**Kick-off: miniature solar car kit**

Our customer, a consumer brand selling science kits to schools, wants a four-wheeled toy car that runs on light alone. Pupils build it in class and race it on a sunny desk or smooth floor. It stops when shaded. Teachers want nothing to charge or replace.

Volume is 100,000 kits a year. The maker is a general toy factory with a toolroom. It works metal, wood, plastics, rubber, wire and sheet, prints and finishes, and buys in small electrical goods.

**Targets**
- Finished car within 55 × 35 × 22 mm, to fit the customer's display tray.
- No more than 8 g.
- Electrical rating 0.5 V and 0.075 W in full sun.
- Starts unaided on a level, smooth surface in a quarter of full sun.
- Runs at 0.5 to 2 m/s in full sun: lively, but a child can catch it.
- Survives a hand pressing anywhere on top with 20 N.
- Stays together and still runs after an afternoon on a windowsill at 50 °C.
- Meets EN 71-1 for children of eight and over, with no sharp ends within reach.
- Built in one 45-minute lesson with hand tools, a vice and a soldering iron. No waiting for anything to set.

A teacher should be able to get at the wiring afterwards, because some cars will be wired backwards.

Please come back with a layout, the options you rejected, and a plain statement of any target you miss.

# The design

## What a quarter of the sun can push

At 0.5 V and 0.075 W the supply is one silicon cell giving 150 mA. A 25.5 × 21 mm cell catches about 0.54 W of full sun, so it needs 14% efficiency, which is ordinary.

A 6.5 g car weighs 0.064 N. I assume a friction of 0.3 in plain bearings on 1 mm axles, and 3% rolling resistance. That makes about 0.0037 N of drag, or 0.020 mNm at a 10.7 mm driven wheel.

The motor is a bought 6 × 12 mm coreless type. It starts at 15 mA and gives 0.5 mNm/A beyond that.

| | Needed | Available |
|---|---|---|
| Rear axle, starting | 0.020 mNm | 0.5 × (150 − 15) mA × 4.14 × 0.9 = 0.25 mNm |
| Rear axle, running at 100 mA | 0.020 mNm | 0.16 mNm |
| Current to start | 26 mA | 37 mA in a quarter of full sun |

The other load case is the 20 N hand, over 300 times the car's weight. It sizes the axles and chassis.

## Layout and what it beat

The motor lies crosswise above the rear axle, which puts its weight on the driven wheels. The panel is a nearly level roof, tilted 1.5°.

| Choice | Taken | Rejected | Why it loses |
|---|---|---|---|
| Motor | coreless, 1.5 g | iron-core toy motor, 20 mm across | about 17 g, twice the whole car's limit |
| Drive | spur pair, 29:7 | motor straight on the axle | needs 40 + 15 = 55 mA, over a third of full sun; does 3.8 m/s at 6,700 rpm |
| Motor direction | across | lengthwise, with a crown gear | the axle's 0.5 mm end float would use up most of a 0.7 mm tooth depth |
| Body | upright central spine | flat tray, moulded vertically | motor sleeve and both axle bores would all need side cores |
| Panel | hooks and pegs | glue | must set, and closes off the wiring |

At 6,700 rpm the car does 6,700/4.14 × π × 10.7 mm = 0.9 m/s. With no load at all, 0.5 V allows 1,000 rad/s at the motor, or 1.3 m/s.

## Seven teeth on a 0.8 mm shaft

Module 0.3 gives a 3.0 mm pinion and a 9.16 mm gear, which clears the floor by 0.77 mm. Seven standard teeth would be undercut. The pinion's profile shift of +0.75 exceeds the 0.59 needed to avoid that, and the gear takes −0.9 to fit the 5.52 mm centres.

The car's weight settles the chassis onto the axle and closes the centres by 0.04 mm. Backlash is 0.13 mm as drawn, and this takes 2 × 0.04 × tan 23° = 0.034 mm of it. The rest allows for the pinion growing on its shaft and in damp air. Contact ratio is 1.15 as drawn and stays above 1 at both ends of the bearing play.

The pinion's teeth are 2.0 mm long against the gear's 1.2 mm. At the outer end of the float only 0.05 mm of the gear's width runs past them.

## Axles that set their own float

Both axles are 1.0 mm steel in 1.08 mm bores. Only a 2 mm land at each end carries them, because a full-length bore that bowed by more than 0.08 mm would bind. Each axle end bottoms in a blind rim, so pressing the wheels fully home, with the gear against its rim, sets the 0.5 mm float without a gauge. The closed rims also cover the cut ends.

The knurls under the rims and gear stand at 1.05 mm. They bite into 0.985 mm bores, yet still pass through the bearings.

With 20 N on the middle of the panel, each rear wheel takes 6.8 N. At a lever of 5.1 mm that bends the axle to 6.8 × 5.1/0.098 = 350 MPa, well within hard-drawn wire.

## Holding motor and panel without screws

The motor slides into its sleeve from the right, up to a lip with a 4.9 mm window. The 3.0 mm pinion passes through, so it can be fitted beforehand. A 6.01 mm land centres the can, and three crush ribs at 5.84 mm grip it.

The panel is a bought potted unit on a 30 × 24 mm board. Its front edge goes under a fixed hook with 0.8 mm of reach. Two 1.5 mm pegs stand in 2.2 × 1.6 mm slots. They allow 0.35 mm of travel each way, so the panel cannot back out of the hook.

The tail is a spring with a square catch over the rear edge. I estimate 4 N/mm, so its 0.25 mm of preload gives 1 N. If heat relaxes the preload, catch and pegs still overlap the board. Two cross shelves, 16.6 mm wide, keep the panel from rocking on the 1.4 mm spine.

## Pieces and how they are made

At 20 s a shot, 200,000 rims need about 1,100 hours in one cavity, so moulding suits this volume.

| Piece | Material | Process | What it asks of the shape |
|---|---|---|---|
| Chassis | ABS | injection moulding | parts along the spine's middle; cross members draft both ways; motor bore only widens toward its mouth; slides from below form the axle channels |
| Front and rear rims | ABS | injection moulding, two-plate tool | drafted dishes, blind bores |
| Tyres | black TPE | injection moulding | bore groove shallow enough to peel off its core |
| Axle gear | acetal | injection moulding, wire-eroded insert | gate on the outer hub face, so the rear rim has a pocket for its stub |
| Pinion | PA6 | injection moulding, wire-eroded insert | parts at a round collar |
| Axles | C45 steel wire, yield strength at least 1,200 MPa | cut, knurled, nickel plated, then baked to drive out hydrogen, which makes hard wire brittle | one diameter, chamfered ends |
| Pinion spacer | polystyrene sheet, 1 mm | die-cut | a 1 mm slot, to pass the 0.8 mm shaft |

## Two leads, no switch

Two 0.5 mm leads run from the motor's right end, inboard of the right rear tyre, to solder pads under the panel between the shelves. Shade is the off switch, and there is no battery to charge or replace. Swapping the leads reverses the car.

## Building it and getting back in

1. Stretch the tyres over the rims.
2. Press the pinion on the shaft, 1 mm clear of the motor's nose. A slotted spacer of 1 mm plastic sheet, to be packed in the kit, sets the gap; it isn't in the model yet.
3. Push the motor in from the right.
4. Press the gear and left wheel on the rear axle, pass it through from the left, and press on the right wheel.
5. Fit the front axle and its wheels the same way.
6. Solder the leads and check the direction under a lamp.
7. Hook in the panel's front edge, lower it over the pegs and snap down the rear.

Drawing the tail back by a further 0.65 mm, with about 3.6 N, frees the panel and exposes the solder pads. The wheels are not meant to come off.

## Against the brief

| Target | Verdict |
|---|---|
| 55 × 35 × 22 mm | Met: 47.5 × 30 × 19.6 mm; 30.5 mm wide over the float |
| 8 g | Met by estimate: about 6.5 g |
| 0.5 V, 0.075 W | Met by the panel's rating |
| Starts in a quarter of full sun | To be tested: 26/150 = 17% if the friction is as assumed |
| 0.5 to 2 m/s | To be tested: 0.9 m/s calculated |
| 20 N anywhere on top | **Missed** at the edges |
| 50 °C | To be tested: creep in the tail and motor ribs |
| EN 71-1 | To be tested; axle ends are covered |
| One lesson | To be tested with pupils |
| Wiring within reach | To be tested: the panel unclips at an estimated 3.6 N, and the tail yields at about 6 N |
| 100,000 a year | Not yet shown: 1,100,000 mouldings × 20 s = 6,100 machine hours in single cavities; the factory must confirm the capacity, or the moulds need more cavities |

**The 20 N miss.** The panel overhangs the shelves by 3.7 mm on each side. I estimate that the chassis starts to yield at about 18 N on the panel's edge and 16 N at a front corner. Before release, the chassis's spine and shelves must be thickened until edge and corner both bear 20 N. The model still has the thinner spine and shelves. The thicknesses have still to be worked out, together with the blends where the cross members meet the spine: they will use some of the 1.5 g in hand, and a thicker spine may stiffen the tail and make the panel harder to unclip.

Pressing the edge above the rear axle puts nearly all the load on one wheel, and at the outer end of the float 20 × 5.35/0.098 = 1,090 MPa. Both axles are therefore cut from wire with a certified yield strength of at least 1,200 MPa. That leaves only 9%, and the notches of the knurl have still to be worked out. The tyres may also flatten enough to put the gear on the floor. Pressing the panel's last 5 mm, behind the axle, tips the car back onto its tail. Both are to be tested, and the tail's stress under 20 N worked out first. If the gear touches, the rear tyres must be firmer; if the tail yields, it must be thicker.

**Other weak spots**
- The tail has no stop against overtravel, and I estimate that it yields at about 6 N. The chassis needs a stop behind it before release.
- The gears are open, so fluff can reach them. A cover has still to be designed.
- The small floor clearance rules out carpet.

design.py (build123d, millimetres) builds the pieces and their assembly, and ends with product, the parts list, where each made piece names the folder of its shop programs. Its other words: bodies: what moves as one, the first standing still; joins: how the copies of a body hold; joints: a tree, each at 0 in the pose drawn; couples: gears, screws, belts and cables; rolls: how it runs on the floor; cables: drawn only; order: each copy with the way it comes from, and how far; show: about six seconds of the product at work; along: threaded on before the wire is fixed; carries: the load of its use; yearly: how many are made in a year; spec: the ratings, loads, sizes and flows of such a product; turn: leaves its place by turning; drives: what moves each axis; tolerances: datums, sizes and fits that matter, by piece.

FILE: design.py
"""Miniature solar dragster. The small wheels are in front (-x); the gears are on the left (-y)."""
import math

from build123d import *


DRAFT = 0.6  # degrees, on the long faces of the mouldings
SLOPE = math.tan(math.radians(DRAFT))
BLEND_R = 0.3  # inside corners
EDGE_R = 0.25  # along the nose, and the beam's leading edge and tips
LEAD_IN = 0.3  # chamfer at the mouth of a bore

# Wheels
WHEELBASE = 31.2
WIDTH = 30
FRONT_TYRE_D, FRONT_TYRE_W = 7.7, 2.5
REAR_TYRE_D, REAR_TYRE_W = 10.7, 4.3
FRONT_RIM_D, FRONT_DISH_D, FRONT_DISH_DEPTH = 5.2, 4.4, 0.9
FRONT_HUB_D, FRONT_HUB_SUNK, FRONT_CAP_D, FRONT_CAP_H = 2.1, 0.15, 1.1, 0.15
FRONT_BOSS_D, FRONT_BOSS_ROOT_D, FRONT_BOSS_L = 2.2, 2.8, 1.6
SPOKES, SPOKE_W, SPOKE_TURN = 8, 0.45, -6
REAR_RIM_D, REAR_DISH_D, REAR_DISH_DEPTH = 7.3, 6.2, 3.2
REAR_HUB_D, REAR_HUB_SUNK, REAR_CAP_D, REAR_CAP_H = 3.2, 0.8, 1.7, 0.3
REAR_BOSS_D, REAR_BOSS_L = 2.8, 0.3
GATE_POCKET_D, GATE_POCKET_DEPTH = 1.8, 0.5  # in the boss, takes the vestige of the gear's ring gate
REAR_RIB_W, REAR_RIB_SUNK = 0.6, 1.3
FRONT_BAND_D, REAR_BAND_D, BAND_INSET, BAND_RAMP = 6.3, 8.2, 0.2, 0.3  # a band round each rim lies in a groove of its tyre
DISH_DRAFT = 3
TYRE_STRETCH = 0.03  # the bore is this share under the seat
TYRE_EDGE_R = 0.2
FRONT_Z, REAR_Z = FRONT_TYRE_D / 2, REAR_TYRE_D / 2
FRONT_WHEEL_Y, REAR_WHEEL_Y = WIDTH / 2 - FRONT_TYRE_W, WIDTH / 2 - REAR_TYRE_W  # inner faces of the tyres

# Axles
AXLE_D, AXLE_POINT = 1.0, 0.2
FRONT_AXLE_L, REAR_AXLE_L = 28, 27  # each end bottoms in its rim
FRONT_KNURL_L, REAR_KNURL_L, GEAR_KNURL_L = 2.6, 2.6, 5  # straight knurls under the rims and the gear, rolled up to 1.05 so that they pass the bearings
AXLE_PRESS_D = AXLE_D - 0.015  # bores of the rims and the gear, into which the knurls bite
AXLE_PRESS_LIMITS = [-0.04, 0.02]  # under and over, on these bores
AXLE_BEARING_D, BEARING_L = 1.08, 2  # two short lands carry each axle
AXLE_LIFT = (AXLE_BEARING_D - AXLE_D) / 2  # under the car's weight an axle runs at the top of its bores
END_FLOAT = 0.5

# Spur gears, 29 : 7
# The pinion is moulded thin: it keeps its backlash when the press fit and damp have grown it and the axle runs at the top of its bores.
MODULE, PRESSURE_ANGLE, TIP_CLEARANCE = 0.3, 20, 0.105
PINION_TEETH, PINION_SHIFT, PINION_D, PINION_L = 7, 0.75, 3, 2.6
COLLAR_D, COLLAR_L = 2.8, 0.6  # at the pinion's inner end
PINION_BORE, PINION_BORE_LIMITS = 0.75, [-0.03, 0.03]  # pressed on the motor's shaft
GEAR_TEETH, GEAR_SHIFT, GEAR_D, GEAR_W = 29, -0.9, 9.16, 1.2
GEAR_HUB_D, GEAR_HUB_IN, GEAR_HUB_OUT = 2.8, 0.4, 0.5
ROOT_R = 0.08
RATIO = GEAR_TEETH / PINION_TEETH
CENTRES = 5.52  # from the bore of the rear axle to the motor's seat
MESH_ANGLE = 100  # from the rear axle to the motor, counted from +x
MOTOR_X = WHEELBASE + CENTRES * math.cos(math.radians(MESH_ANGLE))
MOTOR_Z = REAR_Z + CENTRES * math.sin(math.radians(MESH_ANGLE))
GEAR_Y = REAR_WHEEL_Y - REAR_BOSS_L - GEAR_HUB_OUT - GEAR_W  # inner face of the teeth
PINION_Y = 7.5

# Coreless motor 6 x 12: front face on z = 0, shaft toward +z
MOTOR_D, MOTOR_L, MOTOR_EDGE_R = 6, 12, 0.4
NOSE_D, NOSE_H = 2.2, 0.5
SHAFT_D, SHAFT_OUT = 0.8, 4.2
CAN_WALL = 0.25
TUBE_L = 7.5  # bearing tube
BUSH_D, BUSH_BORE, BUSH_L, BUSH_SUNK = 1.6, 0.84, 1.2, 0.1
MAGNET_D, MAGNET_L, MAGNET_TOP = 4.2, 6.5, -0.8
COIL_D, COIL_BORE, COIL_L, COIL_TOP = 5.2, 4.5, 7.3, -1
FLANGE_T, COMMUTATOR_D, COMMUTATOR_L = 0.7, 1.5, 2
CAP_L, CAP_FLOOR, CAP_ROOM_D = 3.2, 1.2, 4.6
TERMINAL_D, TERMINAL_R, TERMINAL_OUT = 0.5, 1.6, 0.4
BRUSH_T, BRUSH_W, BRUSH_L, BRUSH_Z, BRUSH_SET = 0.08, 0.6, 2.1, -9.5, 0.02
MOTOR_Y = -MOTOR_L / 2

# Solar panel: origin at the middle of the board's lower front edge
PANEL_L, PANEL_W, BOARD_T, BOARD_CORNER_R = 30, 24, 0.8, 0.3
PANEL_X, PANEL_Z, PANEL_TILT = 6.2, 16.15, 1.5
DOME = [(0, 0, BOARD_CORNER_R), (0.4, 0.55, 1), (0.78, 1.4, 2), (1.05, 2.8, 3), (1.2, 5, 4)]  # height, inset, corner radius
BARE_EDGE = 0.9  # the resin stops short of the rear edge, where the tail's hook lies on the board
RESIN_L = PANEL_L - BARE_EDGE
CELL_L, CELL_W, CELL_T = 25.5, 21, 0.2
LINES, LINE_PITCH, LINE_W, LINE_T = 9, 2.3, 0.2, 0.06
TAB_W, TAB_T = 1, 0.12
FOIL_T, VIA_D = 0.06, 0.5
PAD_D, PAD_X, PLUS_Y, MINUS_Y = 2.4, 12.5, 4.5, 9.2  # solder pads on the underside
SLOT_L, SLOT_W, PEGS_AT = 2.2, 1.6, (7.5, 24)  # the board's two locating slots, under the cell, take pegs of the chassis
LEAD_D = 0.5

# Chassis: spine, as (x, z)
SPINE_T, SPINE_DRAFT = 1.4, 1
SPINE_HOLE_D = 3.2
SPINE_HOLES = [(1.9, 9.3), (5.7, 12.6), (14.5, 12.2), (20.8, 9.4)]
FLOOR_Z = 5.4  # lower edge of the spine, top of the beam, underside of the carrier
NOSE = [(-3.15, 4.8), (-0.8, 11.9), (4.4, 18.05)]
HEEL, ARCH, BELLY_X = (2.9, 4.8), (10.1, 10.4), 22
TAIL_OUTSIDE = [(38.6, FLOOR_Z), (43.9, 10.9), (40.1, 17.4), (39.6, 18.6)]
TAIL_INSIDE = [(40.6, 11.5), (37.9, 7.4), (34.8, 7.4)]  # the tail's root, behind the wheel
TAIL_ROOT_T, TAIL_ROOT_TOP, TAIL_ROOT_FADE = 2.6, 8, 6  # the root is thicker than the spine, and fades into it through the knee
TAIL_R, TAIL_INSIDE_R, HOOK_TIP_R = 1.2, 2, 0.12

# Chassis: what holds the panel. The hooks keep it down, the shelves level and the pegs centred.
FRONT_HOOK_TOP = (7, 18.15)
FRONT_REACH, FRONT_RISE, FRONT_SLOPE = 0.8, 0.55, 24  # the front hook's underside lies on the resin
HOOK_REACH, HOOK_GAP = 0.65, 0.08  # the tail's hook is a square catch over the board's bare edge
HOOK_PRELOAD, HOOK_LEAN = 0.25, 20  # under the catch the tail presses the board forward and down
HOOK_RAMP, HOOK_LEAD = 52, 0.5  # the lead-in's angle, and how far behind the board's edge it begins
PEG_D, PEG_H, PEG_CHAMFER = 1.5, 0.6, 0.25
SHELF_T, FRONT_SHELF_AT, FRONT_SHELF_HALF = 1.2, 0.8, 5.2
SHELF_HALF, SHELF_SWEEP, FRONT_SHELF_END = 8.3, 5.5, 10  # under the panel the front shelf sweeps out to the full span
REAR_SHELF_AT, REAR_SHELF_END, WEB_HALF = 21, 27.2, 1.2  # the rear shelf stands on the sleeve by a web

# Chassis: beam, carrier and their axle boxes
BEAM_HALF = FRONT_WHEEL_Y - FRONT_BOSS_L - END_FLOAT / 2
BEAM_T, BEAM_FRONT, BEAM_REAR = 1.4, (-3.6, -2.0), (3.4, 2.2)  # x of each edge at the middle and at the tips
CARRIER_LEFT = GEAR_Y - GEAR_HUB_IN - END_FLOAT / 2
CARRIER_RIGHT = REAR_WHEEL_Y - REAR_BOSS_L - END_FLOAT / 2
CARRIER_T, CARRIER_FRONT = 1.5, (25.8, 26.9)
CARRIER_REAR = (34.2, 33.6)
TIP_R = 0.4
BOX_HALF, BOX_TIP_HALF, BOX_TAPER_L, BOX_DROP = 2.3, 1.5, 2.7, 1.45
CHANNEL_W, CHANNEL_OVER, CHANNEL_DRAFT = 2.4, 0.7, 3  # open underneath, relieves the middle of the bore
GATE_PAD_X, GATE_PAD_HALF = 2.6, 0.7  # behind the front axle box, takes the gate

# Chassis: motor sleeve
SLEEVE_D, SLEEVE_LIP, SLEEVE_EDGE_R, WINDOW_D = 7.9, 0.7, 0.45, 4.9
SLEEVE_RIGHT = 5
SLEEVE_BORE, SLEEVE_LAND_L = 6.01, 3.5  # a straight land, a slip fit, centres the front of the 6 mm motor can
SLEEVE_RELIEF_D = 6.1  # behind the land the bore clears the can
SEAT_RIBS, SEAT_RIB_D, SEAT_RIB_W, SEAT_RIB_L = 3, 5.84, 0.4, 2  # crush ribs start at the lip and grip the can with about 20 N
SEAT_GUIDE_D, SEAT_RIB_RAMP = 6.03, 1  # behind the land they run on lower, and steady the can's rear
NECK_HALF = 2.2

PANEL_AT = Location((PANEL_X, 0, PANEL_Z), (0, -PANEL_TILT, 0))
MOTOR_AT = Location((MOTOR_X, MOTOR_Y, MOTOR_Z), (90, 0, 0))
ON_BASE = (Align.CENTER, Align.CENTER, Align.MIN)


def tan(degrees):
    return math.tan(math.radians(degrees))


def on_panel(along, above=0):
    """(x, z) of a place along the panel and above its underside."""
    tilt = math.radians(PANEL_TILT)
    return (PANEL_X + along * math.cos(tilt) - above * math.sin(tilt), PANEL_Z + along * math.sin(tilt) + above * math.cos(tilt))


def section(points):
    """A half section (radius, z), to be revolved about z."""
    with BuildSketch(Plane.XZ) as sketch:
        with BuildLine():
            Polyline(*points, close=True)
        make_face()
    return sketch.sketch


def wing_plan(front, rear, half):
    """Plan of a cross plate whose edges sweep in toward its tips."""
    with BuildSketch() as plan:
        with BuildLine():
            ThreePointArc((front[1], -half), (front[0], 0), (front[1], half))
            Polyline((front[1], half), (rear[1], half), (rear[0], 0), (rear[1], -half), (front[1], -half))
        make_face()
        fillet([v for v in plan.vertices() if abs(v.Y) > half / 2 and v.X < rear[1] - TIP_R], TIP_R)
    return plan.sketch


def bar_plan(x, half, left, right, tip_half=None):
    """Plan of a cross bar, drafted both ways from the spine; tip_half narrows its ends."""
    side = [(half - SLOPE * left, -left), (half, 0), (half - SLOPE * right, right)]
    if tip_half:
        knees = [(half - SLOPE * (end - BOX_TAPER_L), way * (end - BOX_TAPER_L)) for way, end in ((-1, left), (1, right))]
        side = [(tip_half, -left), knees[0], (half, 0), knees[1], (tip_half, right)]
    with BuildSketch() as plan:
        with BuildLine():
            Polyline(*[(x + w, y) for w, y in side], *[(x - w, y) for w, y in side[::-1]], close=True)
        make_face()
    return plan.sketch


def cross_member(plan, low, high):
    """A plan raised from low to high at the spine; it thins toward its tips by the draft."""
    reach = WIDTH / 2
    with BuildPart() as member:
        extrude(Pos(0, 0, low - 1) * plan, amount=high - low + 2, dir=(0, 0, 1))
        with BuildSketch(Plane.YZ):
            with BuildLine():
                Polyline((-reach, low + SLOPE * reach), (0, low), (reach, low + SLOPE * reach),
                         (reach, high - SLOPE * reach), (0, high), (-reach, high - SLOPE * reach), close=True)
            make_face()
        extrude(amount=2 * WHEELBASE, both=True, mode=Mode.INTERSECT)
    return member.part


def front_shelf_plan():
    side = [(FRONT_SHELF_AT, 0), (FRONT_SHELF_AT + SLOPE * FRONT_SHELF_HALF, FRONT_SHELF_HALF), (FRONT_SHELF_AT + SHELF_SWEEP, SHELF_HALF),
            (FRONT_SHELF_END - SLOPE * SHELF_HALF, SHELF_HALF), (FRONT_SHELF_END, 0)]
    with BuildSketch() as plan:
        with BuildLine():
            Polyline(*side, *[(x, -y) for x, y in side[-2:0:-1]], close=True)
        make_face()
        fillet([v for v in plan.vertices() if abs(v.Y) > 1], TIP_R)
    return plan.sketch


def spine_outline():
    """The tail is drawn as moulded: the panel holds it back by the preload."""
    front_tip = on_panel(FRONT_REACH, BOARD_T + FRONT_RISE)
    front_notch = on_panel(0, BOARD_T + FRONT_RISE - FRONT_REACH * tan(FRONT_SLOPE))
    wall, catch = PANEL_L - HOOK_PRELOAD, BOARD_T + HOOK_GAP
    hook_tip = on_panel(wall - HOOK_REACH, catch)
    hook_peak = on_panel(PANEL_L + HOOK_LEAD, catch + (HOOK_REACH + HOOK_PRELOAD + HOOK_LEAD) * tan(HOOK_RAMP))
    hook = [on_panel(wall + BOARD_T * tan(HOOK_LEAN)), on_panel(wall - HOOK_GAP * tan(HOOK_LEAN), catch), hook_tip, hook_peak]
    back = on_panel(REAR_SHELF_END + 0.5)
    with BuildSketch(Plane.XZ) as outline:
        with BuildLine():
            ThreePointArc(*NOSE)
            Polyline(NOSE[-1], FRONT_HOOK_TOP, front_tip, front_notch, on_panel(0), back, *TAIL_INSIDE[::-1], *hook, *TAIL_OUTSIDE[::-1],
                     (BELLY_X, FLOOR_Z), ARCH, HEEL, NOSE[0])
        make_face()
        bends = [NOSE[-1], TAIL_INSIDE[-1], *TAIL_OUTSIDE[:3], (BELLY_X, FLOOR_Z)]
        fillet([outline.vertices().sort_by_distance(point)[0] for point in TAIL_INSIDE[:2]], TAIL_INSIDE_R)
        fillet([outline.vertices().sort_by_distance(point)[0] for point in bends], TAIL_R)
        fillet([outline.vertices().sort_by_distance(point)[0] for point in (ARCH, TAIL_OUTSIDE[-1], back)], TIP_R)
        fillet([outline.vertices().sort_by_distance(point)[0] for point in (front_tip, hook_tip, hook_peak)], HOOK_TIP_R)
        with Locations(*SPINE_HOLES):
            Circle(SPINE_HOLE_D / 2, mode=Mode.SUBTRACT)
    return outline.sketch


def tail_root(outline):
    """The tail's spring, 4 N/mm at the hook. Thicker than the spine, it bears 5 N from the front or the side."""
    side = [(TAIL_ROOT_T / 2, 0), (TAIL_ROOT_T / 2, TAIL_ROOT_TOP), (SPINE_T / 2, TAIL_ROOT_TOP + TAIL_ROOT_FADE)]
    with BuildPart() as root:
        extrude(outline, amount=TAIL_ROOT_T / 2, both=True, taper=SPINE_DRAFT)
        with BuildSketch(Plane.YZ.offset(WHEELBASE)):
            with BuildLine():
                Polyline(*side, *[(-y, z) for y, z in side[::-1]], close=True)
            make_face()
        extrude(amount=WHEELBASE, mode=Mode.INTERSECT)
    return root.part


def panel_seat():
    """Two shelves, each with a peg on the mould's parting."""
    rear_plan = bar_plan((REAR_SHELF_AT + REAR_SHELF_END) / 2, (REAR_SHELF_END - REAR_SHELF_AT) / 2, SHELF_HALF, SHELF_HALF)
    shelves = [cross_member(plan, -SHELF_T, 0) for plan in (front_shelf_plan(), rear_plan)]
    with BuildPart() as seats:
        add(shelves)
        with Locations(*[(at, 0, -SHELF_T / 2) for at in PEGS_AT]):
            Cylinder(PEG_D / 2, SHELF_T / 2 + PEG_H, align=ON_BASE)
        chamfer(circles_at(seats, PEG_H), PEG_CHAMFER)
    return PANEL_AT * seats.part


def along_y(x, z):
    """A frame whose z points to the car's left."""
    return Location((x, 0, z), (90, 0, 0))


def sleeve_body():
    r, left = SLEEVE_D / 2, SLEEVE_LIP - MOTOR_Y
    with BuildPart() as sleeve:
        revolve(section([(0, -SLEEVE_RIGHT), (r - SLOPE * SLEEVE_RIGHT, -SLEEVE_RIGHT), (r, 0), (r - SLOPE * left, left), (0, left)]), Axis.Z)
        fillet(sleeve.edges().filter_by(GeomType.CIRCLE).sort_by(Axis.Z)[-1], SLEEVE_EDGE_R)
    return along_y(MOTOR_X, MOTOR_Z) * sleeve.part


def motor_seat():
    """The motor's room, from the sleeve's mouth on the right to the lip that stops it. Bore and ribs only widen toward the mouth."""
    r, crest, guide, stop = SLEEVE_BORE / 2, SEAT_RIB_D / 2, SEAT_GUIDE_D / 2, -MOTOR_Y
    land_end, grip_end, relief = stop - SLEEVE_LAND_L, stop - SEAT_RIB_L, SLEEVE_RELIEF_D / 2
    mouth = relief + SLOPE * (SLEEVE_RIGHT + land_end)
    rib_back = mouth + LEAD_IN
    with BuildPart() as rib:
        extrude(section([(rib_back, stop), (crest, stop), (crest, grip_end), (guide, grip_end - SEAT_RIB_RAMP),
                         (guide, -SLEEVE_RIGHT), (rib_back, -SLEEVE_RIGHT)]), amount=SEAT_RIB_W / 2, both=True)
    with BuildPart() as room:
        revolve(section([(0, stop), (r - MOTOR_EDGE_R / 2, stop), (r, stop - MOTOR_EDGE_R / 2), (r, land_end), (relief, land_end - LEAD_IN),
                         (mouth, -SLEEVE_RIGHT), (0, -SLEEVE_RIGHT)]), Axis.Z)
        with PolarLocations(0, SEAT_RIBS, MESH_ANGLE):
            add(rib.part, mode=Mode.SUBTRACT)
        revolve(section([(0, 2 * LEAD_IN - SLEEVE_RIGHT), (mouth - LEAD_IN, 2 * LEAD_IN - SLEEVE_RIGHT), (mouth + LEAD_IN, -SLEEVE_RIGHT), (0, -SLEEVE_RIGHT)]), Axis.Z)
    return along_y(MOTOR_X, MOTOR_Z) * room.part


# x, z, left end and right end of each axle box
AXLE_BOXES = [(0, FRONT_Z, BEAM_HALF, BEAM_HALF), (WHEELBASE, REAR_Z, CARRIER_LEFT, CARRIER_RIGHT)]


def axle_channel(x, z, left, right, depth=CHANNEL_OVER + BOX_DROP):
    """The pocket between an axle's two bearing lands."""
    with BuildPart() as channel:
        with BuildSketch(Plane.XY.offset(z + CHANNEL_OVER)):
            with Locations((x, (right - left) / 2)):
                RectangleRounded(CHANNEL_W, left + right - 2 * BEARING_L, BLEND_R)
        extrude(amount=-depth, taper=-CHANNEL_DRAFT)
    return channel.part


def axle_bore(x, z, left, right):
    r = AXLE_BEARING_D / 2
    with BuildPart() as bore:
        revolve(section([(0, left), (r + LEAD_IN, left), (r, left - LEAD_IN), (r, LEAD_IN - right), (r + LEAD_IN, -right), (0, -right)]), Axis.Z)
    return along_y(x, z) * bore.part


def roots(part, outline):
    """The inside corners where the cross members meet the flanks of the spine."""
    flanks = [edge for edge in part.edges() if all(abs(abs((edge @ t).Y) - SPINE_T / 2) < 0.001 for t in (0, 0.5, 1))]
    return [edge for edge in flanks if all(rim.distance_to(((edge @ 0.5).X, 0, (edge @ 0.5).Z)) > 2 * EDGE_R for rim in outline.wires())]


def front_beam():
    plate = cross_member(wing_plan(BEAM_FRONT, BEAM_REAR, BEAM_HALF), FLOOR_Z - BEAM_T, FLOOR_Z + 0.05)
    with BuildPart() as beam:
        add(plate)
        split(bisect_by=Plane.XZ)
        fillet(beam.faces().sort_by(Axis.Z)[-1].edges().sort_by(Axis.X)[0], EDGE_R)
        mirror(about=Plane.XZ)
    return beam.part


def make_chassis():
    """One moulding: spine, hooks, sprung tail, front beam, rear carrier, motor sleeve and two shelves for the panel."""
    outline = spine_outline()
    carrier = cross_member(wing_plan(CARRIER_FRONT, CARRIER_REAR, CARRIER_LEFT), FLOOR_Z, FLOOR_Z + CARRIER_T)
    boxes = [cross_member(bar_plan(x, BOX_HALF, left, right, BOX_TIP_HALF), z - BOX_DROP, top)
             for (x, z, left, right), top in zip(AXLE_BOXES, (FLOOR_Z - BEAM_T / 2, REAR_Z + BOX_DROP))]
    gate_pad = cross_member(bar_plan(GATE_PAD_X, GATE_PAD_HALF, GATE_PAD_HALF, GATE_PAD_HALF), FRONT_Z - BOX_DROP, FLOOR_Z - BEAM_T / 2)
    neck = cross_member(bar_plan(MOTOR_X, NECK_HALF, SLEEVE_LIP - MOTOR_Y, SLEEVE_RIGHT), FLOOR_Z + CARRIER_T / 2, MOTOR_Z)
    web = cross_member(bar_plan(MOTOR_X, WEB_HALF, -MOTOR_Y, SLEEVE_RIGHT), MOTOR_Z, on_panel(REAR_SHELF_AT, -SHELF_T / 2)[1])
    beam, sleeve, root, seats, motor_room = front_beam(), sleeve_body(), tail_root(outline), panel_seat(), motor_seat()
    cuts = [feature(*box) for box in AXLE_BOXES for feature in (axle_channel, axle_bore)]
    with BuildPart() as chassis:
        extrude(outline, amount=SPINE_T / 2, both=True, taper=SPINE_DRAFT)
        fillet([chassis.edges().sort_by_distance((NOSE[1][0], y, NOSE[1][1]))[0] for y in (-SPINE_T, SPINE_T)], EDGE_R)
        add([beam, carrier, *boxes, neck, sleeve])
        fillet(roots(chassis, outline), BLEND_R)
        add([root, seats, web, gate_pad])
        add([motor_room, *cuts], mode=Mode.SUBTRACT)
        with BuildSketch(Plane.XZ.offset(-MOTOR_Y)):
            with Locations((MOTOR_X, MOTOR_Z)):
                Circle(WINDOW_D / 2)
        extrude(amount=SLEEVE_LIP, taper=-DISH_DRAFT, mode=Mode.SUBTRACT)
    return chassis.part


def press_bore(mouth, floor):
    """Half section of a blind bore for an axle's end."""
    r = AXLE_PRESS_D / 2
    return section([(0, mouth), (r + LEAD_IN, mouth), (r, mouth + LEAD_IN), (r, floor), (0, floor)])


def rear_rim_bore():
    """Half section of the blind bore and of the pocket at its mouth, round which the boss seats on the gear's hub."""
    r, pocket, step, floor = AXLE_PRESS_D / 2, GATE_POCKET_D / 2, GATE_POCKET_DEPTH - REAR_BOSS_L, REAR_AXLE_L / 2 - REAR_WHEEL_Y
    return section([(0, -REAR_BOSS_L), (pocket, -REAR_BOSS_L), (pocket - GATE_POCKET_DEPTH * tan(DISH_DRAFT), step),
                    (r + LEAD_IN, step), (r, step + LEAD_IN), (r, floor), (0, floor)])


def seat(rim_d, band_d, width, share=1):
    """Half section of a tyre's seat, from the inner face outward; share shrinks it to the tyre's free bore."""
    r, band, edge = share * rim_d / 2, share * band_d / 2, BAND_INSET + BAND_RAMP
    return [(r, 0), (r, BAND_INSET), (band, edge), (band - SLOPE * width, width - edge), (r, width - BAND_INSET), (r, width)]


def circles_at(part, z):
    """The round edges at that height, smallest first."""
    return part.edges().filter_by(GeomType.CIRCLE).filter_by_position(Axis.Z, z - 0.01, z + 0.01).sort_by(SortBy.RADIUS)


def make_front_rim():
    """z = 0 is the inner face; the spokes look toward +z."""
    r, w = FRONT_RIM_D / 2, FRONT_TYRE_W
    hub_top = w - FRONT_HUB_SUNK
    with BuildPart() as rim:
        revolve(section([(0, -FRONT_BOSS_L), (FRONT_BOSS_D / 2, -FRONT_BOSS_L), (FRONT_BOSS_ROOT_D / 2, 0), *seat(FRONT_RIM_D, FRONT_BAND_D, w),
                         (FRONT_DISH_D / 2 + 0.05, w), (FRONT_DISH_D / 2 + 0.03, hub_top), (0, hub_top)]), Axis.Z)
        fillet(circles_at(rim, 0)[0], BLEND_R)
        with BuildSketch(Plane.XY.offset(hub_top)) as pockets:
            Circle(FRONT_DISH_D / 2)
            Circle(FRONT_HUB_D / 2, mode=Mode.SUBTRACT)
            with PolarLocations(r / 2, SPOKES):
                Rectangle(r, SPOKE_W, mode=Mode.SUBTRACT)
            fillet(pockets.vertices(), 0.1)
        extrude(amount=FRONT_HUB_SUNK - FRONT_DISH_DEPTH, taper=DISH_DRAFT, mode=Mode.SUBTRACT)
        with BuildSketch(Plane.XY.offset(hub_top)):
            Circle(FRONT_CAP_D / 2)
        extrude(amount=FRONT_CAP_H, taper=15)
        revolve(press_bore(-FRONT_BOSS_L, FRONT_AXLE_L / 2 - FRONT_WHEEL_Y), Axis.Z, mode=Mode.SUBTRACT)
    return rim.part


def make_rear_rim():
    """z = 0 is the inner face; the dish opens toward +z."""
    w = REAR_TYRE_W
    floor, hub_top, lean = w - REAR_DISH_DEPTH, w - REAR_HUB_SUNK, math.tan(math.radians(DISH_DRAFT))
    with BuildPart() as rim:
        revolve(section([(0, -REAR_BOSS_L), (REAR_BOSS_D / 2 - 0.1, -REAR_BOSS_L), (REAR_BOSS_D / 2, 0), *seat(REAR_RIM_D, REAR_BAND_D, w),
                         (REAR_DISH_D / 2, w), (REAR_DISH_D / 2 - lean * REAR_DISH_DEPTH, floor),
                         (REAR_HUB_D / 2 + SLOPE * (hub_top - floor), floor), (REAR_HUB_D / 2, hub_top),
                         (REAR_CAP_D / 2, hub_top), (REAR_CAP_D / 2 - 0.1, hub_top + REAR_CAP_H), (0, hub_top + REAR_CAP_H)]), Axis.Z)
        fillet(circles_at(rim, floor), BLEND_R)
        fillet(circles_at(rim, 0)[0], BLEND_R / 2)
        with BuildSketch(Plane.XY.offset(w - REAR_RIB_SUNK)):
            Rectangle(REAR_RIB_W, (REAR_RIM_D + REAR_DISH_D) / 2)
        extrude(amount=REAR_RIB_SUNK - REAR_DISH_DEPTH, taper=-1)
        revolve(rear_rim_bore(), Axis.Z, mode=Mode.SUBTRACT)
    return rim.part


def tyre(outside, rim_d, band_d, width):
    with BuildPart() as ring:
        Cylinder(outside / 2, width, align=ON_BASE)
        fillet(ring.edges().filter_by(GeomType.CIRCLE), TYRE_EDGE_R)
        revolve(section([(0, 0), *seat(rim_d, band_d, width, 1 - TYRE_STRETCH), (0, width)]), Axis.Z, mode=Mode.SUBTRACT)
    return ring.part


def make_front_tyre():
    return tyre(FRONT_TYRE_D, FRONT_RIM_D, FRONT_BAND_D, FRONT_TYRE_W)


def make_rear_tyre():
    return tyre(REAR_TYRE_D, REAR_RIM_D, REAR_BAND_D, REAR_TYRE_W)


def axle(length):
    with BuildPart() as rod:
        Cylinder(AXLE_D / 2, length)
        chamfer(rod.edges().filter_by(GeomType.CIRCLE), AXLE_POINT)
    return rod.part


def make_front_axle():
    return axle(FRONT_AXLE_L)


def make_rear_axle():
    """The long knurl, for gear and rim, is at +z."""
    return axle(REAR_AXLE_L)


def gear_outline(teeth, shift, tip_d, mate_d):
    """Involute teeth, one of them centred on +x; the flanks run radially below the base circle, to a root that clears the mate's tips."""
    alpha = math.radians(PRESSURE_ANGLE)
    base_r, tip_r = MODULE * teeth / 2 * math.cos(alpha), tip_d / 2
    root_r = CENTRES - AXLE_LIFT - mate_d / 2 - TIP_CLEARANCE
    at_base = (math.pi / 2 + 2 * shift * math.tan(alpha)) / teeth + math.tan(alpha) - alpha
    rolls = [math.sqrt((tip_r / base_r) ** 2 - 1) * k / 5 for k in range(6)]
    flank = [(base_r * math.hypot(1, roll), at_base - roll + math.atan(roll)) for roll in rolls]
    upper, lower = ([(r * math.cos(a), side * r * math.sin(a)) for r, a in flank] for side in (1, -1))
    with BuildSketch() as tooth:
        with BuildLine():
            Polyline(upper[0], (0, 0), lower[0])
            Spline(*lower)
            ThreePointArc(lower[-1], (tip_r, 0), upper[-1])
            Spline(*upper)
        make_face()
    with BuildSketch() as outline:
        Circle(root_r)
        with PolarLocations(0, teeth):
            add(tooth.sketch)
        fillet([v for v in outline.vertices() if math.hypot(v.X, v.Y) < root_r + 0.01], ROOT_R)
    return outline.sketch


def make_pinion():
    """z = 0 faces the motor."""
    outline = gear_outline(PINION_TEETH, PINION_SHIFT, PINION_D, GEAR_D)
    with BuildPart() as pinion:
        Cylinder(COLLAR_D / 2, COLLAR_L, align=ON_BASE)
        extrude(Pos(0, 0, COLLAR_L) * outline, amount=PINION_L - COLLAR_L, dir=(0, 0, 1))
        with Locations(Plane.XY.rotated((180, 0, 0))):
            CounterSinkHole(PINION_BORE / 2, PINION_BORE / 2 + 0.15, counter_sink_angle=60)
    return pinion.part


def make_axle_gear():
    """z = 0 is the inner face of the teeth; the longer hub spaces the rim off."""
    outline = gear_outline(GEAR_TEETH, GEAR_SHIFT, GEAR_D, PINION_D)
    r, bore, top = GEAR_HUB_D / 2, AXLE_PRESS_D / 2, GEAR_W + GEAR_HUB_OUT
    with BuildPart() as gear:
        extrude(outline, amount=GEAR_W, dir=(0, 0, 1))
        revolve(section([(0, -GEAR_HUB_IN), (r - 0.1, -GEAR_HUB_IN), (r, 0), (r, GEAR_W), (r - 0.1, top), (0, top)]), Axis.Z)
        revolve(press_bore(-GEAR_HUB_IN, top), Axis.Z, mode=Mode.SUBTRACT)
    return gear.part


# The bought motor, part by part

def tube(outside, bore, low, length):
    with BuildPart() as part:
        with BuildSketch(Plane.XY.offset(low)):
            Circle(outside / 2)
            Circle(bore / 2, mode=Mode.SUBTRACT)
        extrude(amount=length)
    return part.part


def make_motor_can():
    """Drawn steel can with the bearing tube welded into its front."""
    r = MOTOR_D / 2
    with BuildPart() as can:
        revolve(section([(r, -MOTOR_L), (r, 0), (NOSE_D / 2, 0), (NOSE_D / 2, NOSE_H), (BUSH_D / 2, NOSE_H), (BUSH_D / 2, -TUBE_L), (NOSE_D / 2, -TUBE_L),
                         (NOSE_D / 2, -CAN_WALL), (r - CAN_WALL, -CAN_WALL), (r - CAN_WALL, -MOTOR_L)]), Axis.Z)
        fillet(can.edges().filter_by(GeomType.CIRCLE).group_by(SortBy.RADIUS)[-1].sort_by(Axis.Z)[-1], MOTOR_EDGE_R)
    return can.part


def make_motor_bush():
    return tube(BUSH_D, BUSH_BORE, 0, BUSH_L)


def make_motor_magnet():
    return tube(MAGNET_D, NOSE_D, MAGNET_TOP - MAGNET_L, MAGNET_L)


def make_motor_coil():
    return tube(COIL_D, COIL_BORE, COIL_TOP - COIL_L, COIL_L)


def make_motor_commutator():
    """Its flange carries the open coil."""
    with BuildPart() as commutator:
        with Locations((0, 0, COIL_TOP - COIL_L)):
            Cylinder(COIL_BORE / 2, FLANGE_T, align=ON_BASE)
            Cylinder(COMMUTATOR_D / 2, COMMUTATOR_L, align=(Align.CENTER, Align.CENTER, Align.MAX))
        Hole(SHAFT_D / 2, MOTOR_L)
    return commutator.part


def make_motor_shaft():
    """Its rear end runs against the cap's floor."""
    low = CAP_FLOOR - MOTOR_L + 0.05
    with BuildPart() as shaft:
        with Locations((0, 0, low)):
            Cylinder(SHAFT_D / 2, SHAFT_OUT - low, align=ON_BASE)
        chamfer(shaft.edges().filter_by(GeomType.CIRCLE), 0.1)
    return shaft.part


def make_motor_cap():
    with BuildPart() as cap:
        with Locations((0, 0, -MOTOR_L)):
            Cylinder(MOTOR_D / 2 - CAN_WALL, CAP_L, align=ON_BASE)
        with Locations((0, 0, CAP_FLOOR - MOTOR_L)):
            Cylinder(CAP_ROOM_D / 2, CAP_L, align=ON_BASE, mode=Mode.SUBTRACT)
        with PolarLocations(TERMINAL_R, 2):
            Hole(TERMINAL_D / 2, MOTOR_L)
    return cap.part


def make_motor_brush():
    """A leaf that lies on the commutator, welded to a terminal through the cap."""
    lean = math.degrees(math.asin((COMMUTATOR_D / 2 + BRUSH_T / 2 - BRUSH_SET) / TERMINAL_R))
    low = -MOTOR_L - TERMINAL_OUT
    with BuildPart() as brush:
        with Locations((TERMINAL_R, 0, low)):
            Cylinder(TERMINAL_D / 2, BRUSH_Z + BRUSH_W / 2 - low, align=ON_BASE)
        with Locations(Location((TERMINAL_R, 0, BRUSH_Z), (0, 0, 180 - lean))):
            Box(BRUSH_L, BRUSH_T, BRUSH_W, align=(Align.MIN, Align.CENTER, Align.CENTER))
    return brush.part


# The bought solar panel, part by part

CELL_TOP = BOARD_T + FOIL_T + CELL_T
CELL_X = RESIN_L / 2
CELL_END = CELL_X + CELL_L / 2
MINUS_VIA_X = CELL_END + VIA_D


def make_panel_board():
    with BuildPart() as board:
        Box(PANEL_L, PANEL_W, BOARD_T, align=(Align.MIN, Align.CENTER, Align.MIN))
        fillet(board.edges().filter_by(Axis.Z), BOARD_CORNER_R)
        with Locations((PAD_X, PLUS_Y), (MINUS_VIA_X, MINUS_Y)):
            Hole(VIA_D / 2)
        with BuildSketch():
            with Locations(*[(at, 0) for at in PEGS_AT]):
                SlotOverall(SLOT_L, SLOT_W)
        extrude(amount=BOARD_T, mode=Mode.SUBTRACT)
    return board.part


def make_panel_cell():
    with BuildPart() as cell:
        with Locations((CELL_X, 0, BOARD_T + FOIL_T)):
            Box(CELL_L, CELL_W, CELL_T, align=ON_BASE)
    return cell.part


def make_panel_plus_pad():
    """The copper under the cell's back, led through the board to its solder pad."""
    with BuildPart() as plus:
        with Locations((CELL_X, 0, BOARD_T)):
            Box(CELL_L - 2, CELL_W - 2, FOIL_T, align=ON_BASE)
        with Locations((PAD_X, PLUS_Y, -FOIL_T)):
            Cylinder(PAD_D / 2, FOIL_T, align=ON_BASE)
            Cylinder(VIA_D / 2, FOIL_T + BOARD_T, align=ON_BASE)
    return plus.part


def make_panel_minus_pad():
    """The collector lines and the tab on the cell's face, led through the board to their solder pad."""
    with BuildPart() as minus:
        with BuildSketch(Plane.XY.offset(CELL_TOP)):
            with Locations((CELL_X, 0)):
                with GridLocations(0, LINE_PITCH, 1, LINES):
                    Rectangle(CELL_L - TAB_W, LINE_W)
        extrude(amount=LINE_T)
        with BuildSketch(Plane.XY.offset(CELL_TOP)):
            with Locations((CELL_END - TAB_W / 2, 0)):
                Rectangle(TAB_W, CELL_W)
            with Locations((CELL_END, MINUS_Y)):
                Rectangle(3.4 * VIA_D, TAB_W)
        extrude(amount=TAB_T)
        with Locations((MINUS_VIA_X, MINUS_Y, -FOIL_T)):
            Cylinder(VIA_D / 2, CELL_TOP + FOIL_T, align=ON_BASE)
        with BuildSketch(Plane.XY):
            with Locations((PAD_X, MINUS_Y)):
                Circle(PAD_D / 2)
            SlotCenterPoint(((PAD_X + MINUS_VIA_X) / 2, MINUS_Y), (MINUS_VIA_X, MINUS_Y), TAB_W)
        extrude(amount=-FOIL_T)
    return minus.part


def make_panel_resin():
    """Clear epoxy, poured over the cell."""
    potted = [make_panel_cell(), make_panel_plus_pad(), make_panel_minus_pad()]
    with BuildPart() as resin:
        for height, inset, corner in DOME:
            with BuildSketch(Plane(origin=(CELL_X, 0, BOARD_T + height))):
                RectangleRounded(RESIN_L - 2 * inset, PANEL_W - 2 * inset, corner)
        loft()
        add(potted, mode=Mode.SUBTRACT)
    return resin.part

if __name__ == "__main__":
    front_rim, front_tyre, rear_rim, rear_tyre = make_front_rim(), make_front_tyre(), make_rear_rim(), make_rear_tyre()
    bush, brush = make_motor_bush(), make_motor_brush()
    assembly = Compound(children=[
        Location((0, 0, 0)) * make_chassis(),  # Chassis-1
        Location((0, 0, FRONT_Z), (90, 0, 0)) * make_front_axle(),  # Front axle-1
        Location((0, -FRONT_WHEEL_Y, FRONT_Z), (90, 0, SPOKE_TURN)) * front_rim,  # Front rim-1
        Location((0, FRONT_WHEEL_Y, FRONT_Z), (-90, 0, 0)) * front_rim,  # Front rim-2
        Location((0, -FRONT_WHEEL_Y, FRONT_Z), (90, 0, 0)) * front_tyre,  # Front tyre-1
        Location((0, FRONT_WHEEL_Y, FRONT_Z), (-90, 0, 0)) * front_tyre,  # Front tyre-2
        Location((WHEELBASE, 0, REAR_Z), (90, 0, 0)) * make_rear_axle(),  # Rear axle-1
        Location((WHEELBASE, -GEAR_Y, REAR_Z), (90, 0, MESH_ANGLE + 180 / GEAR_TEETH)) * make_axle_gear(),  # Axle gear-1
        Location((WHEELBASE, -REAR_WHEEL_Y, REAR_Z), (90, 0, 0)) * rear_rim,  # Rear rim-1
        Location((WHEELBASE, REAR_WHEEL_Y, REAR_Z), (-90, 0, 0)) * rear_rim,  # Rear rim-2
        Location((WHEELBASE, -REAR_WHEEL_Y, REAR_Z), (90, 0, 0)) * rear_tyre,  # Rear tyre-1
        Location((WHEELBASE, REAR_WHEEL_Y, REAR_Z), (-90, 0, 0)) * rear_tyre,  # Rear tyre-2
        Location((MOTOR_X, -PINION_Y, MOTOR_Z), (90, 0, MESH_ANGLE + 180)) * make_pinion(),  # Pinion-1
        MOTOR_AT * make_motor_can(),  # Motor can-1
        MOTOR_AT * Location((0, 0, NOSE_H - BUSH_SUNK - BUSH_L)) * bush,  # Motor bush-1
        MOTOR_AT * Location((0, 0, -TUBE_L)) * bush,  # Motor bush-2
        MOTOR_AT * make_motor_magnet(),  # Motor magnet-1
        MOTOR_AT * make_motor_cap(),  # Motor cap-1
        MOTOR_AT * brush,  # Motor brush-1
        MOTOR_AT * Location((0, 0, 0), (0, 0, 180)) * brush,  # Motor brush-2
        MOTOR_AT * make_motor_shaft(),  # Motor shaft-1
        MOTOR_AT * make_motor_commutator(),  # Motor commutator-1
        MOTOR_AT * make_motor_coil(),  # Motor coil-1
        PANEL_AT * make_panel_board(),  # Panel board-1
        PANEL_AT * make_panel_cell(),  # Panel cell-1
        PANEL_AT * make_panel_plus_pad(),  # Panel plus pad-1
        PANEL_AT * make_panel_minus_pad(),  # Panel minus pad-1
        PANEL_AT * make_panel_resin(),  # Panel resin-1
    ])

MOTOR = "coreless solar motor 6 x 12, shaft 0.8, 0.3 to 1.3 V, starts at 15 mA, 0.5 mNm/A"
PANEL = "small solar panel 0.5 V 150 mA 0.075 W, 30 x 24, epoxy, with two locating slots"
MOTOR_FIXED = ["Motor can-1", "Motor bush-1", "Motor bush-2", "Motor magnet-1", "Motor cap-1", "Motor brush-1", "Motor brush-2"]
MOTOR_ROTOR = ["Motor shaft-1", "Motor commutator-1", "Motor coil-1"]
PANEL_PARTS = ["Panel board-1", "Panel cell-1", "Panel plus pad-1", "Panel minus pad-1", "Panel resin-1"]
PANEL_HINGE = on_panel(0, 3 * BOARD_T)  # the panel's front edge slides home under the front hook as its rear swings down
LEFT, RIGHT, FORWARD = [0, -1, 0], [0, 1, 0], [-1, 0, 0]
WHITE = "#eeeef6 plastic"


def lead(side, pad_y, bows, finish):
    """From a terminal on the motor's cap, in a slack bow inboard of the right rear tyre, to its pad under the panel."""
    x, z = on_panel(PAD_X, -FOIL_T)
    terminal = [MOTOR_X + side * TERMINAL_R, MOTOR_Y + MOTOR_L + TERMINAL_OUT, MOTOR_Z]
    way = [(terminal, RIGHT), *bows, ([x, pad_y, z], [-0.8, -0.1, 1])]
    return {"d": LEAD_D, "finish": finish, "through": [["frame", point, direction] for point, direction in way]}


def wheel(kind, n, way):
    return {"group": f"{kind} wheel {n}", "steps": [{"put": [f"{kind} rim-{n}"]}, {"put": [f"{kind} tyre-{n}"], "from": way, "travel": 8}]}


product = {
    "name": "Miniature solar dragster kit",
    "yearly": 100000,
    "pieces": {
        "Chassis": {"folder": "chassis", "material": "ABS", "finish": "#dcdaee plastic"},
        "Front rim": {"folder": "front_rim", "material": "ABS", "finish": WHITE},
        "Rear rim": {"folder": "rear_rim", "material": "ABS", "finish": WHITE},
        "Front tyre": {"folder": "front_tyre", "material": "TPE", "finish": "black rubber"},
        "Rear tyre": {"folder": "rear_tyre", "material": "TPE", "finish": "black rubber"},
        "Front axle": {"folder": "front_axle", "material": "steel C45", "finish": "nickel"},
        "Rear axle": {"folder": "rear_axle", "material": "steel C45", "finish": "nickel"},
        "Axle gear": {"folder": "axle_gear", "material": "acetal (POM)", "finish": WHITE},
        "Pinion": {"folder": "pinion", "material": "PA6", "finish": WHITE},
        "Motor can": {"bought": MOTOR, "material": "steel, nickel plated", "finish": "nickel", "grams": 0.58},
        "Motor bush": {"bought": MOTOR, "material": "sintered bronze", "finish": "bronze", "grams": 0.012},
        "Motor magnet": {"bought": MOTOR, "material": "NdFeB", "finish": "nickel", "grams": 0.49},
        "Motor cap": {"bought": MOTOR, "material": "PBT", "finish": "#d8c9a0 plastic", "grams": 0.06},
        "Motor brush": {"bought": MOTOR, "material": "silver-palladium on brass", "finish": "brass", "grams": 0.006},
        "Motor shaft": {"bought": MOTOR, "material": "stainless steel", "finish": "steel", "grams": 0.06},
        "Motor commutator": {"bought": MOTOR, "material": "silver alloy on a plastic hub", "finish": "brass", "grams": 0.03},
        "Motor coil": {"bought": MOTOR, "material": "enamelled copper", "finish": "copper", "grams": 0.25},
        "Panel board": {"bought": PANEL, "material": "phenolic laminate", "finish": "#38230f plastic", "grams": 0.8},
        "Panel cell": {"bought": PANEL, "material": "silicon", "finish": "#23243f paint", "grams": 0.24},
        "Panel plus pad": {"bought": PANEL, "material": "tinned copper", "finish": "tinned", "grams": 0.2},
        "Panel minus pad": {"bought": PANEL, "material": "tinned copper", "finish": "tinned", "grams": 0.05},
        "Panel resin": {"bought": PANEL, "material": "epoxy", "finish": "clear", "grams": 0.85},
    },
    "bodies": {
        "frame": ["Chassis-1", *MOTOR_FIXED, *PANEL_PARTS],
        "rear wheels": ["Rear axle-1", "Axle gear-1", "Rear rim-1", "Rear rim-2", "Rear tyre-1", "Rear tyre-2"],
        "front wheels": ["Front axle-1", "Front rim-1", "Front rim-2", "Front tyre-1", "Front tyre-2"],
        "rotor": [*MOTOR_ROTOR, "Pinion-1"],
    },
    "joins": [
        ["Motor can-1", "Chassis-1", "press"],  # in three crush ribs, against the sleeve's lip
        ["Panel board-1", "Chassis-1", "snap"],  # over the two pegs and under the tail's hook
        ["Panel resin-1", "Chassis-1", "snap"],  # under the front hook
        ["Pinion-1", "Motor shaft-1", "press"],
        ["Axle gear-1", "Rear axle-1", "press"],
        *[[f"{kind} rim-{n}", f"{kind} axle-1", "press"] for kind in ("Front", "Rear") for n in (1, 2)],
        # Each tyre is stretched over the band of its rim and holds by its own tension
        *[[f"{kind} tyre-{n}", f"{kind} rim-{n}", "press"] for kind in ("Front", "Rear") for n in (1, 2)],
    ],
    # The pressed bores carry the drive and keep the wheels on, so they are held closer than the rest of each moulding.
    "tolerances": {
        "Pinion": {"features": [{"at": [PINION_BORE / 2, 0, PINION_L / 2], "size": PINION_BORE_LIMITS}]},
        **{piece: {"features": [{"at": [AXLE_PRESS_D / 2, 0, AXLE_D], "size": AXLE_PRESS_LIMITS}]} for piece in ("Axle gear", "Front rim", "Rear rim")},
    },
    "joints": [
        {"name": "rear axle", "type": "hinge", "on": "frame", "moves": "rear wheels", "at": [WHEELBASE, 0, REAR_Z], "axis": LEFT},
        {"name": "front axle", "type": "hinge", "on": "frame", "moves": "front wheels", "at": [0, 0, FRONT_Z], "axis": LEFT},
        {"name": "motor", "type": "hinge", "on": "frame", "moves": "rotor", "at": [MOTOR_X, MOTOR_Y, MOTOR_Z], "axis": LEFT},
    ],
    "couples": [{"follows": "motor", "drive": "rear axle", "ratio": -RATIO, "between": ["Pinion-1", "Axle gear-1"]}],
    "drives": [{"joint": "rear axle", "by": ["Motor can-1", "Motor shaft-1"], "rated": 0.00016, "peak": 0.00025, "speed": 9600, "brake": False}],
    "rolls": {"along": FORWARD, "driven_by": "rear axle",
              "wheels": [["rear axle", "Rear tyre-1"], ["rear axle", "Rear tyre-2"], ["front axle", "Front tyre-1"], ["front axle", "Front tyre-2"]]},
    # One rail: the cell, 0.5 V and 150 mA in full sun, straight to the motor. Red: plus pad to the front brush. Blue: rear brush to the minus pad.
    # There is no driver, switch, brake or sensor: shade stops the car.
    # The leads come with the motor and are soldered to the pads before the panel is snapped in.
    "cables": [lead(-1, PLUS_Y, [([26.5, 8.7, 11.6], [-1, 0, 0.45]), ([22.5, 6.5, 13.4], [-1, -0.5, 0.3])], "red plastic"),
               lead(1, MINUS_Y, [([30.3, 9.2, 12.5], [-0.7, 0.1, 0.7]), ([24, 9.6, 14.2], [-1, 0, 0.1])], "blue plastic")],
    "order": [
        {"put": ["Chassis-1"]},
        {"group": "motor", "steps": [{"put": [*MOTOR_FIXED, *MOTOR_ROTOR]}, {"put": ["Pinion-1"], "from": LEFT, "travel": 6}]},
        {"put": ["@motor"], "from": RIGHT, "travel": 20},
        wheel("Rear", 1, LEFT),
        {"group": "rear axle", "steps": [{"put": ["Rear axle-1"]}, {"put": ["Axle gear-1"], "from": LEFT, "travel": 8}, {"put": ["@Rear wheel 1"], "from": LEFT, "travel": 6}]},
        {"put": ["@rear axle"], "from": LEFT, "travel": 28},
        wheel("Rear", 2, RIGHT),
        {"put": ["@Rear wheel 2"], "from": RIGHT, "travel": 6},
        wheel("Front", 1, LEFT),
        {"group": "front axle", "steps": [{"put": ["Front axle-1"]}, {"put": ["@Front wheel 1"], "from": LEFT, "travel": 6}]},
        {"put": ["@front axle"], "from": LEFT, "travel": 28},
        wheel("Front", 2, RIGHT),
        {"put": ["@Front wheel 2"], "from": RIGHT, "travel": 6},
        {"put": PANEL_PARTS, "from": [1, 0, 0.6], "travel": 8, "turn": {"at": [PANEL_HINGE[0], 0, PANEL_HINGE[1]], "axis": LEFT, "angle": 12}},
    ],
    "carries": [{"on": ["Panel resin-1"], "newtons": 20}],  # a hand that presses on the car; it has no payload
    "show": [{"move": {"rear axle": 180}, "seconds": 1.5}, {"move": {"rear axle": 1080}, "seconds": 3.5, "steady": True}, {"move": {"rear axle": 1170}, "seconds": 1}],
    "spec": {"size": [47.5, WIDTH, 19], "grams": 6.5, "volts": 0.5, "watts": 0.075},
}
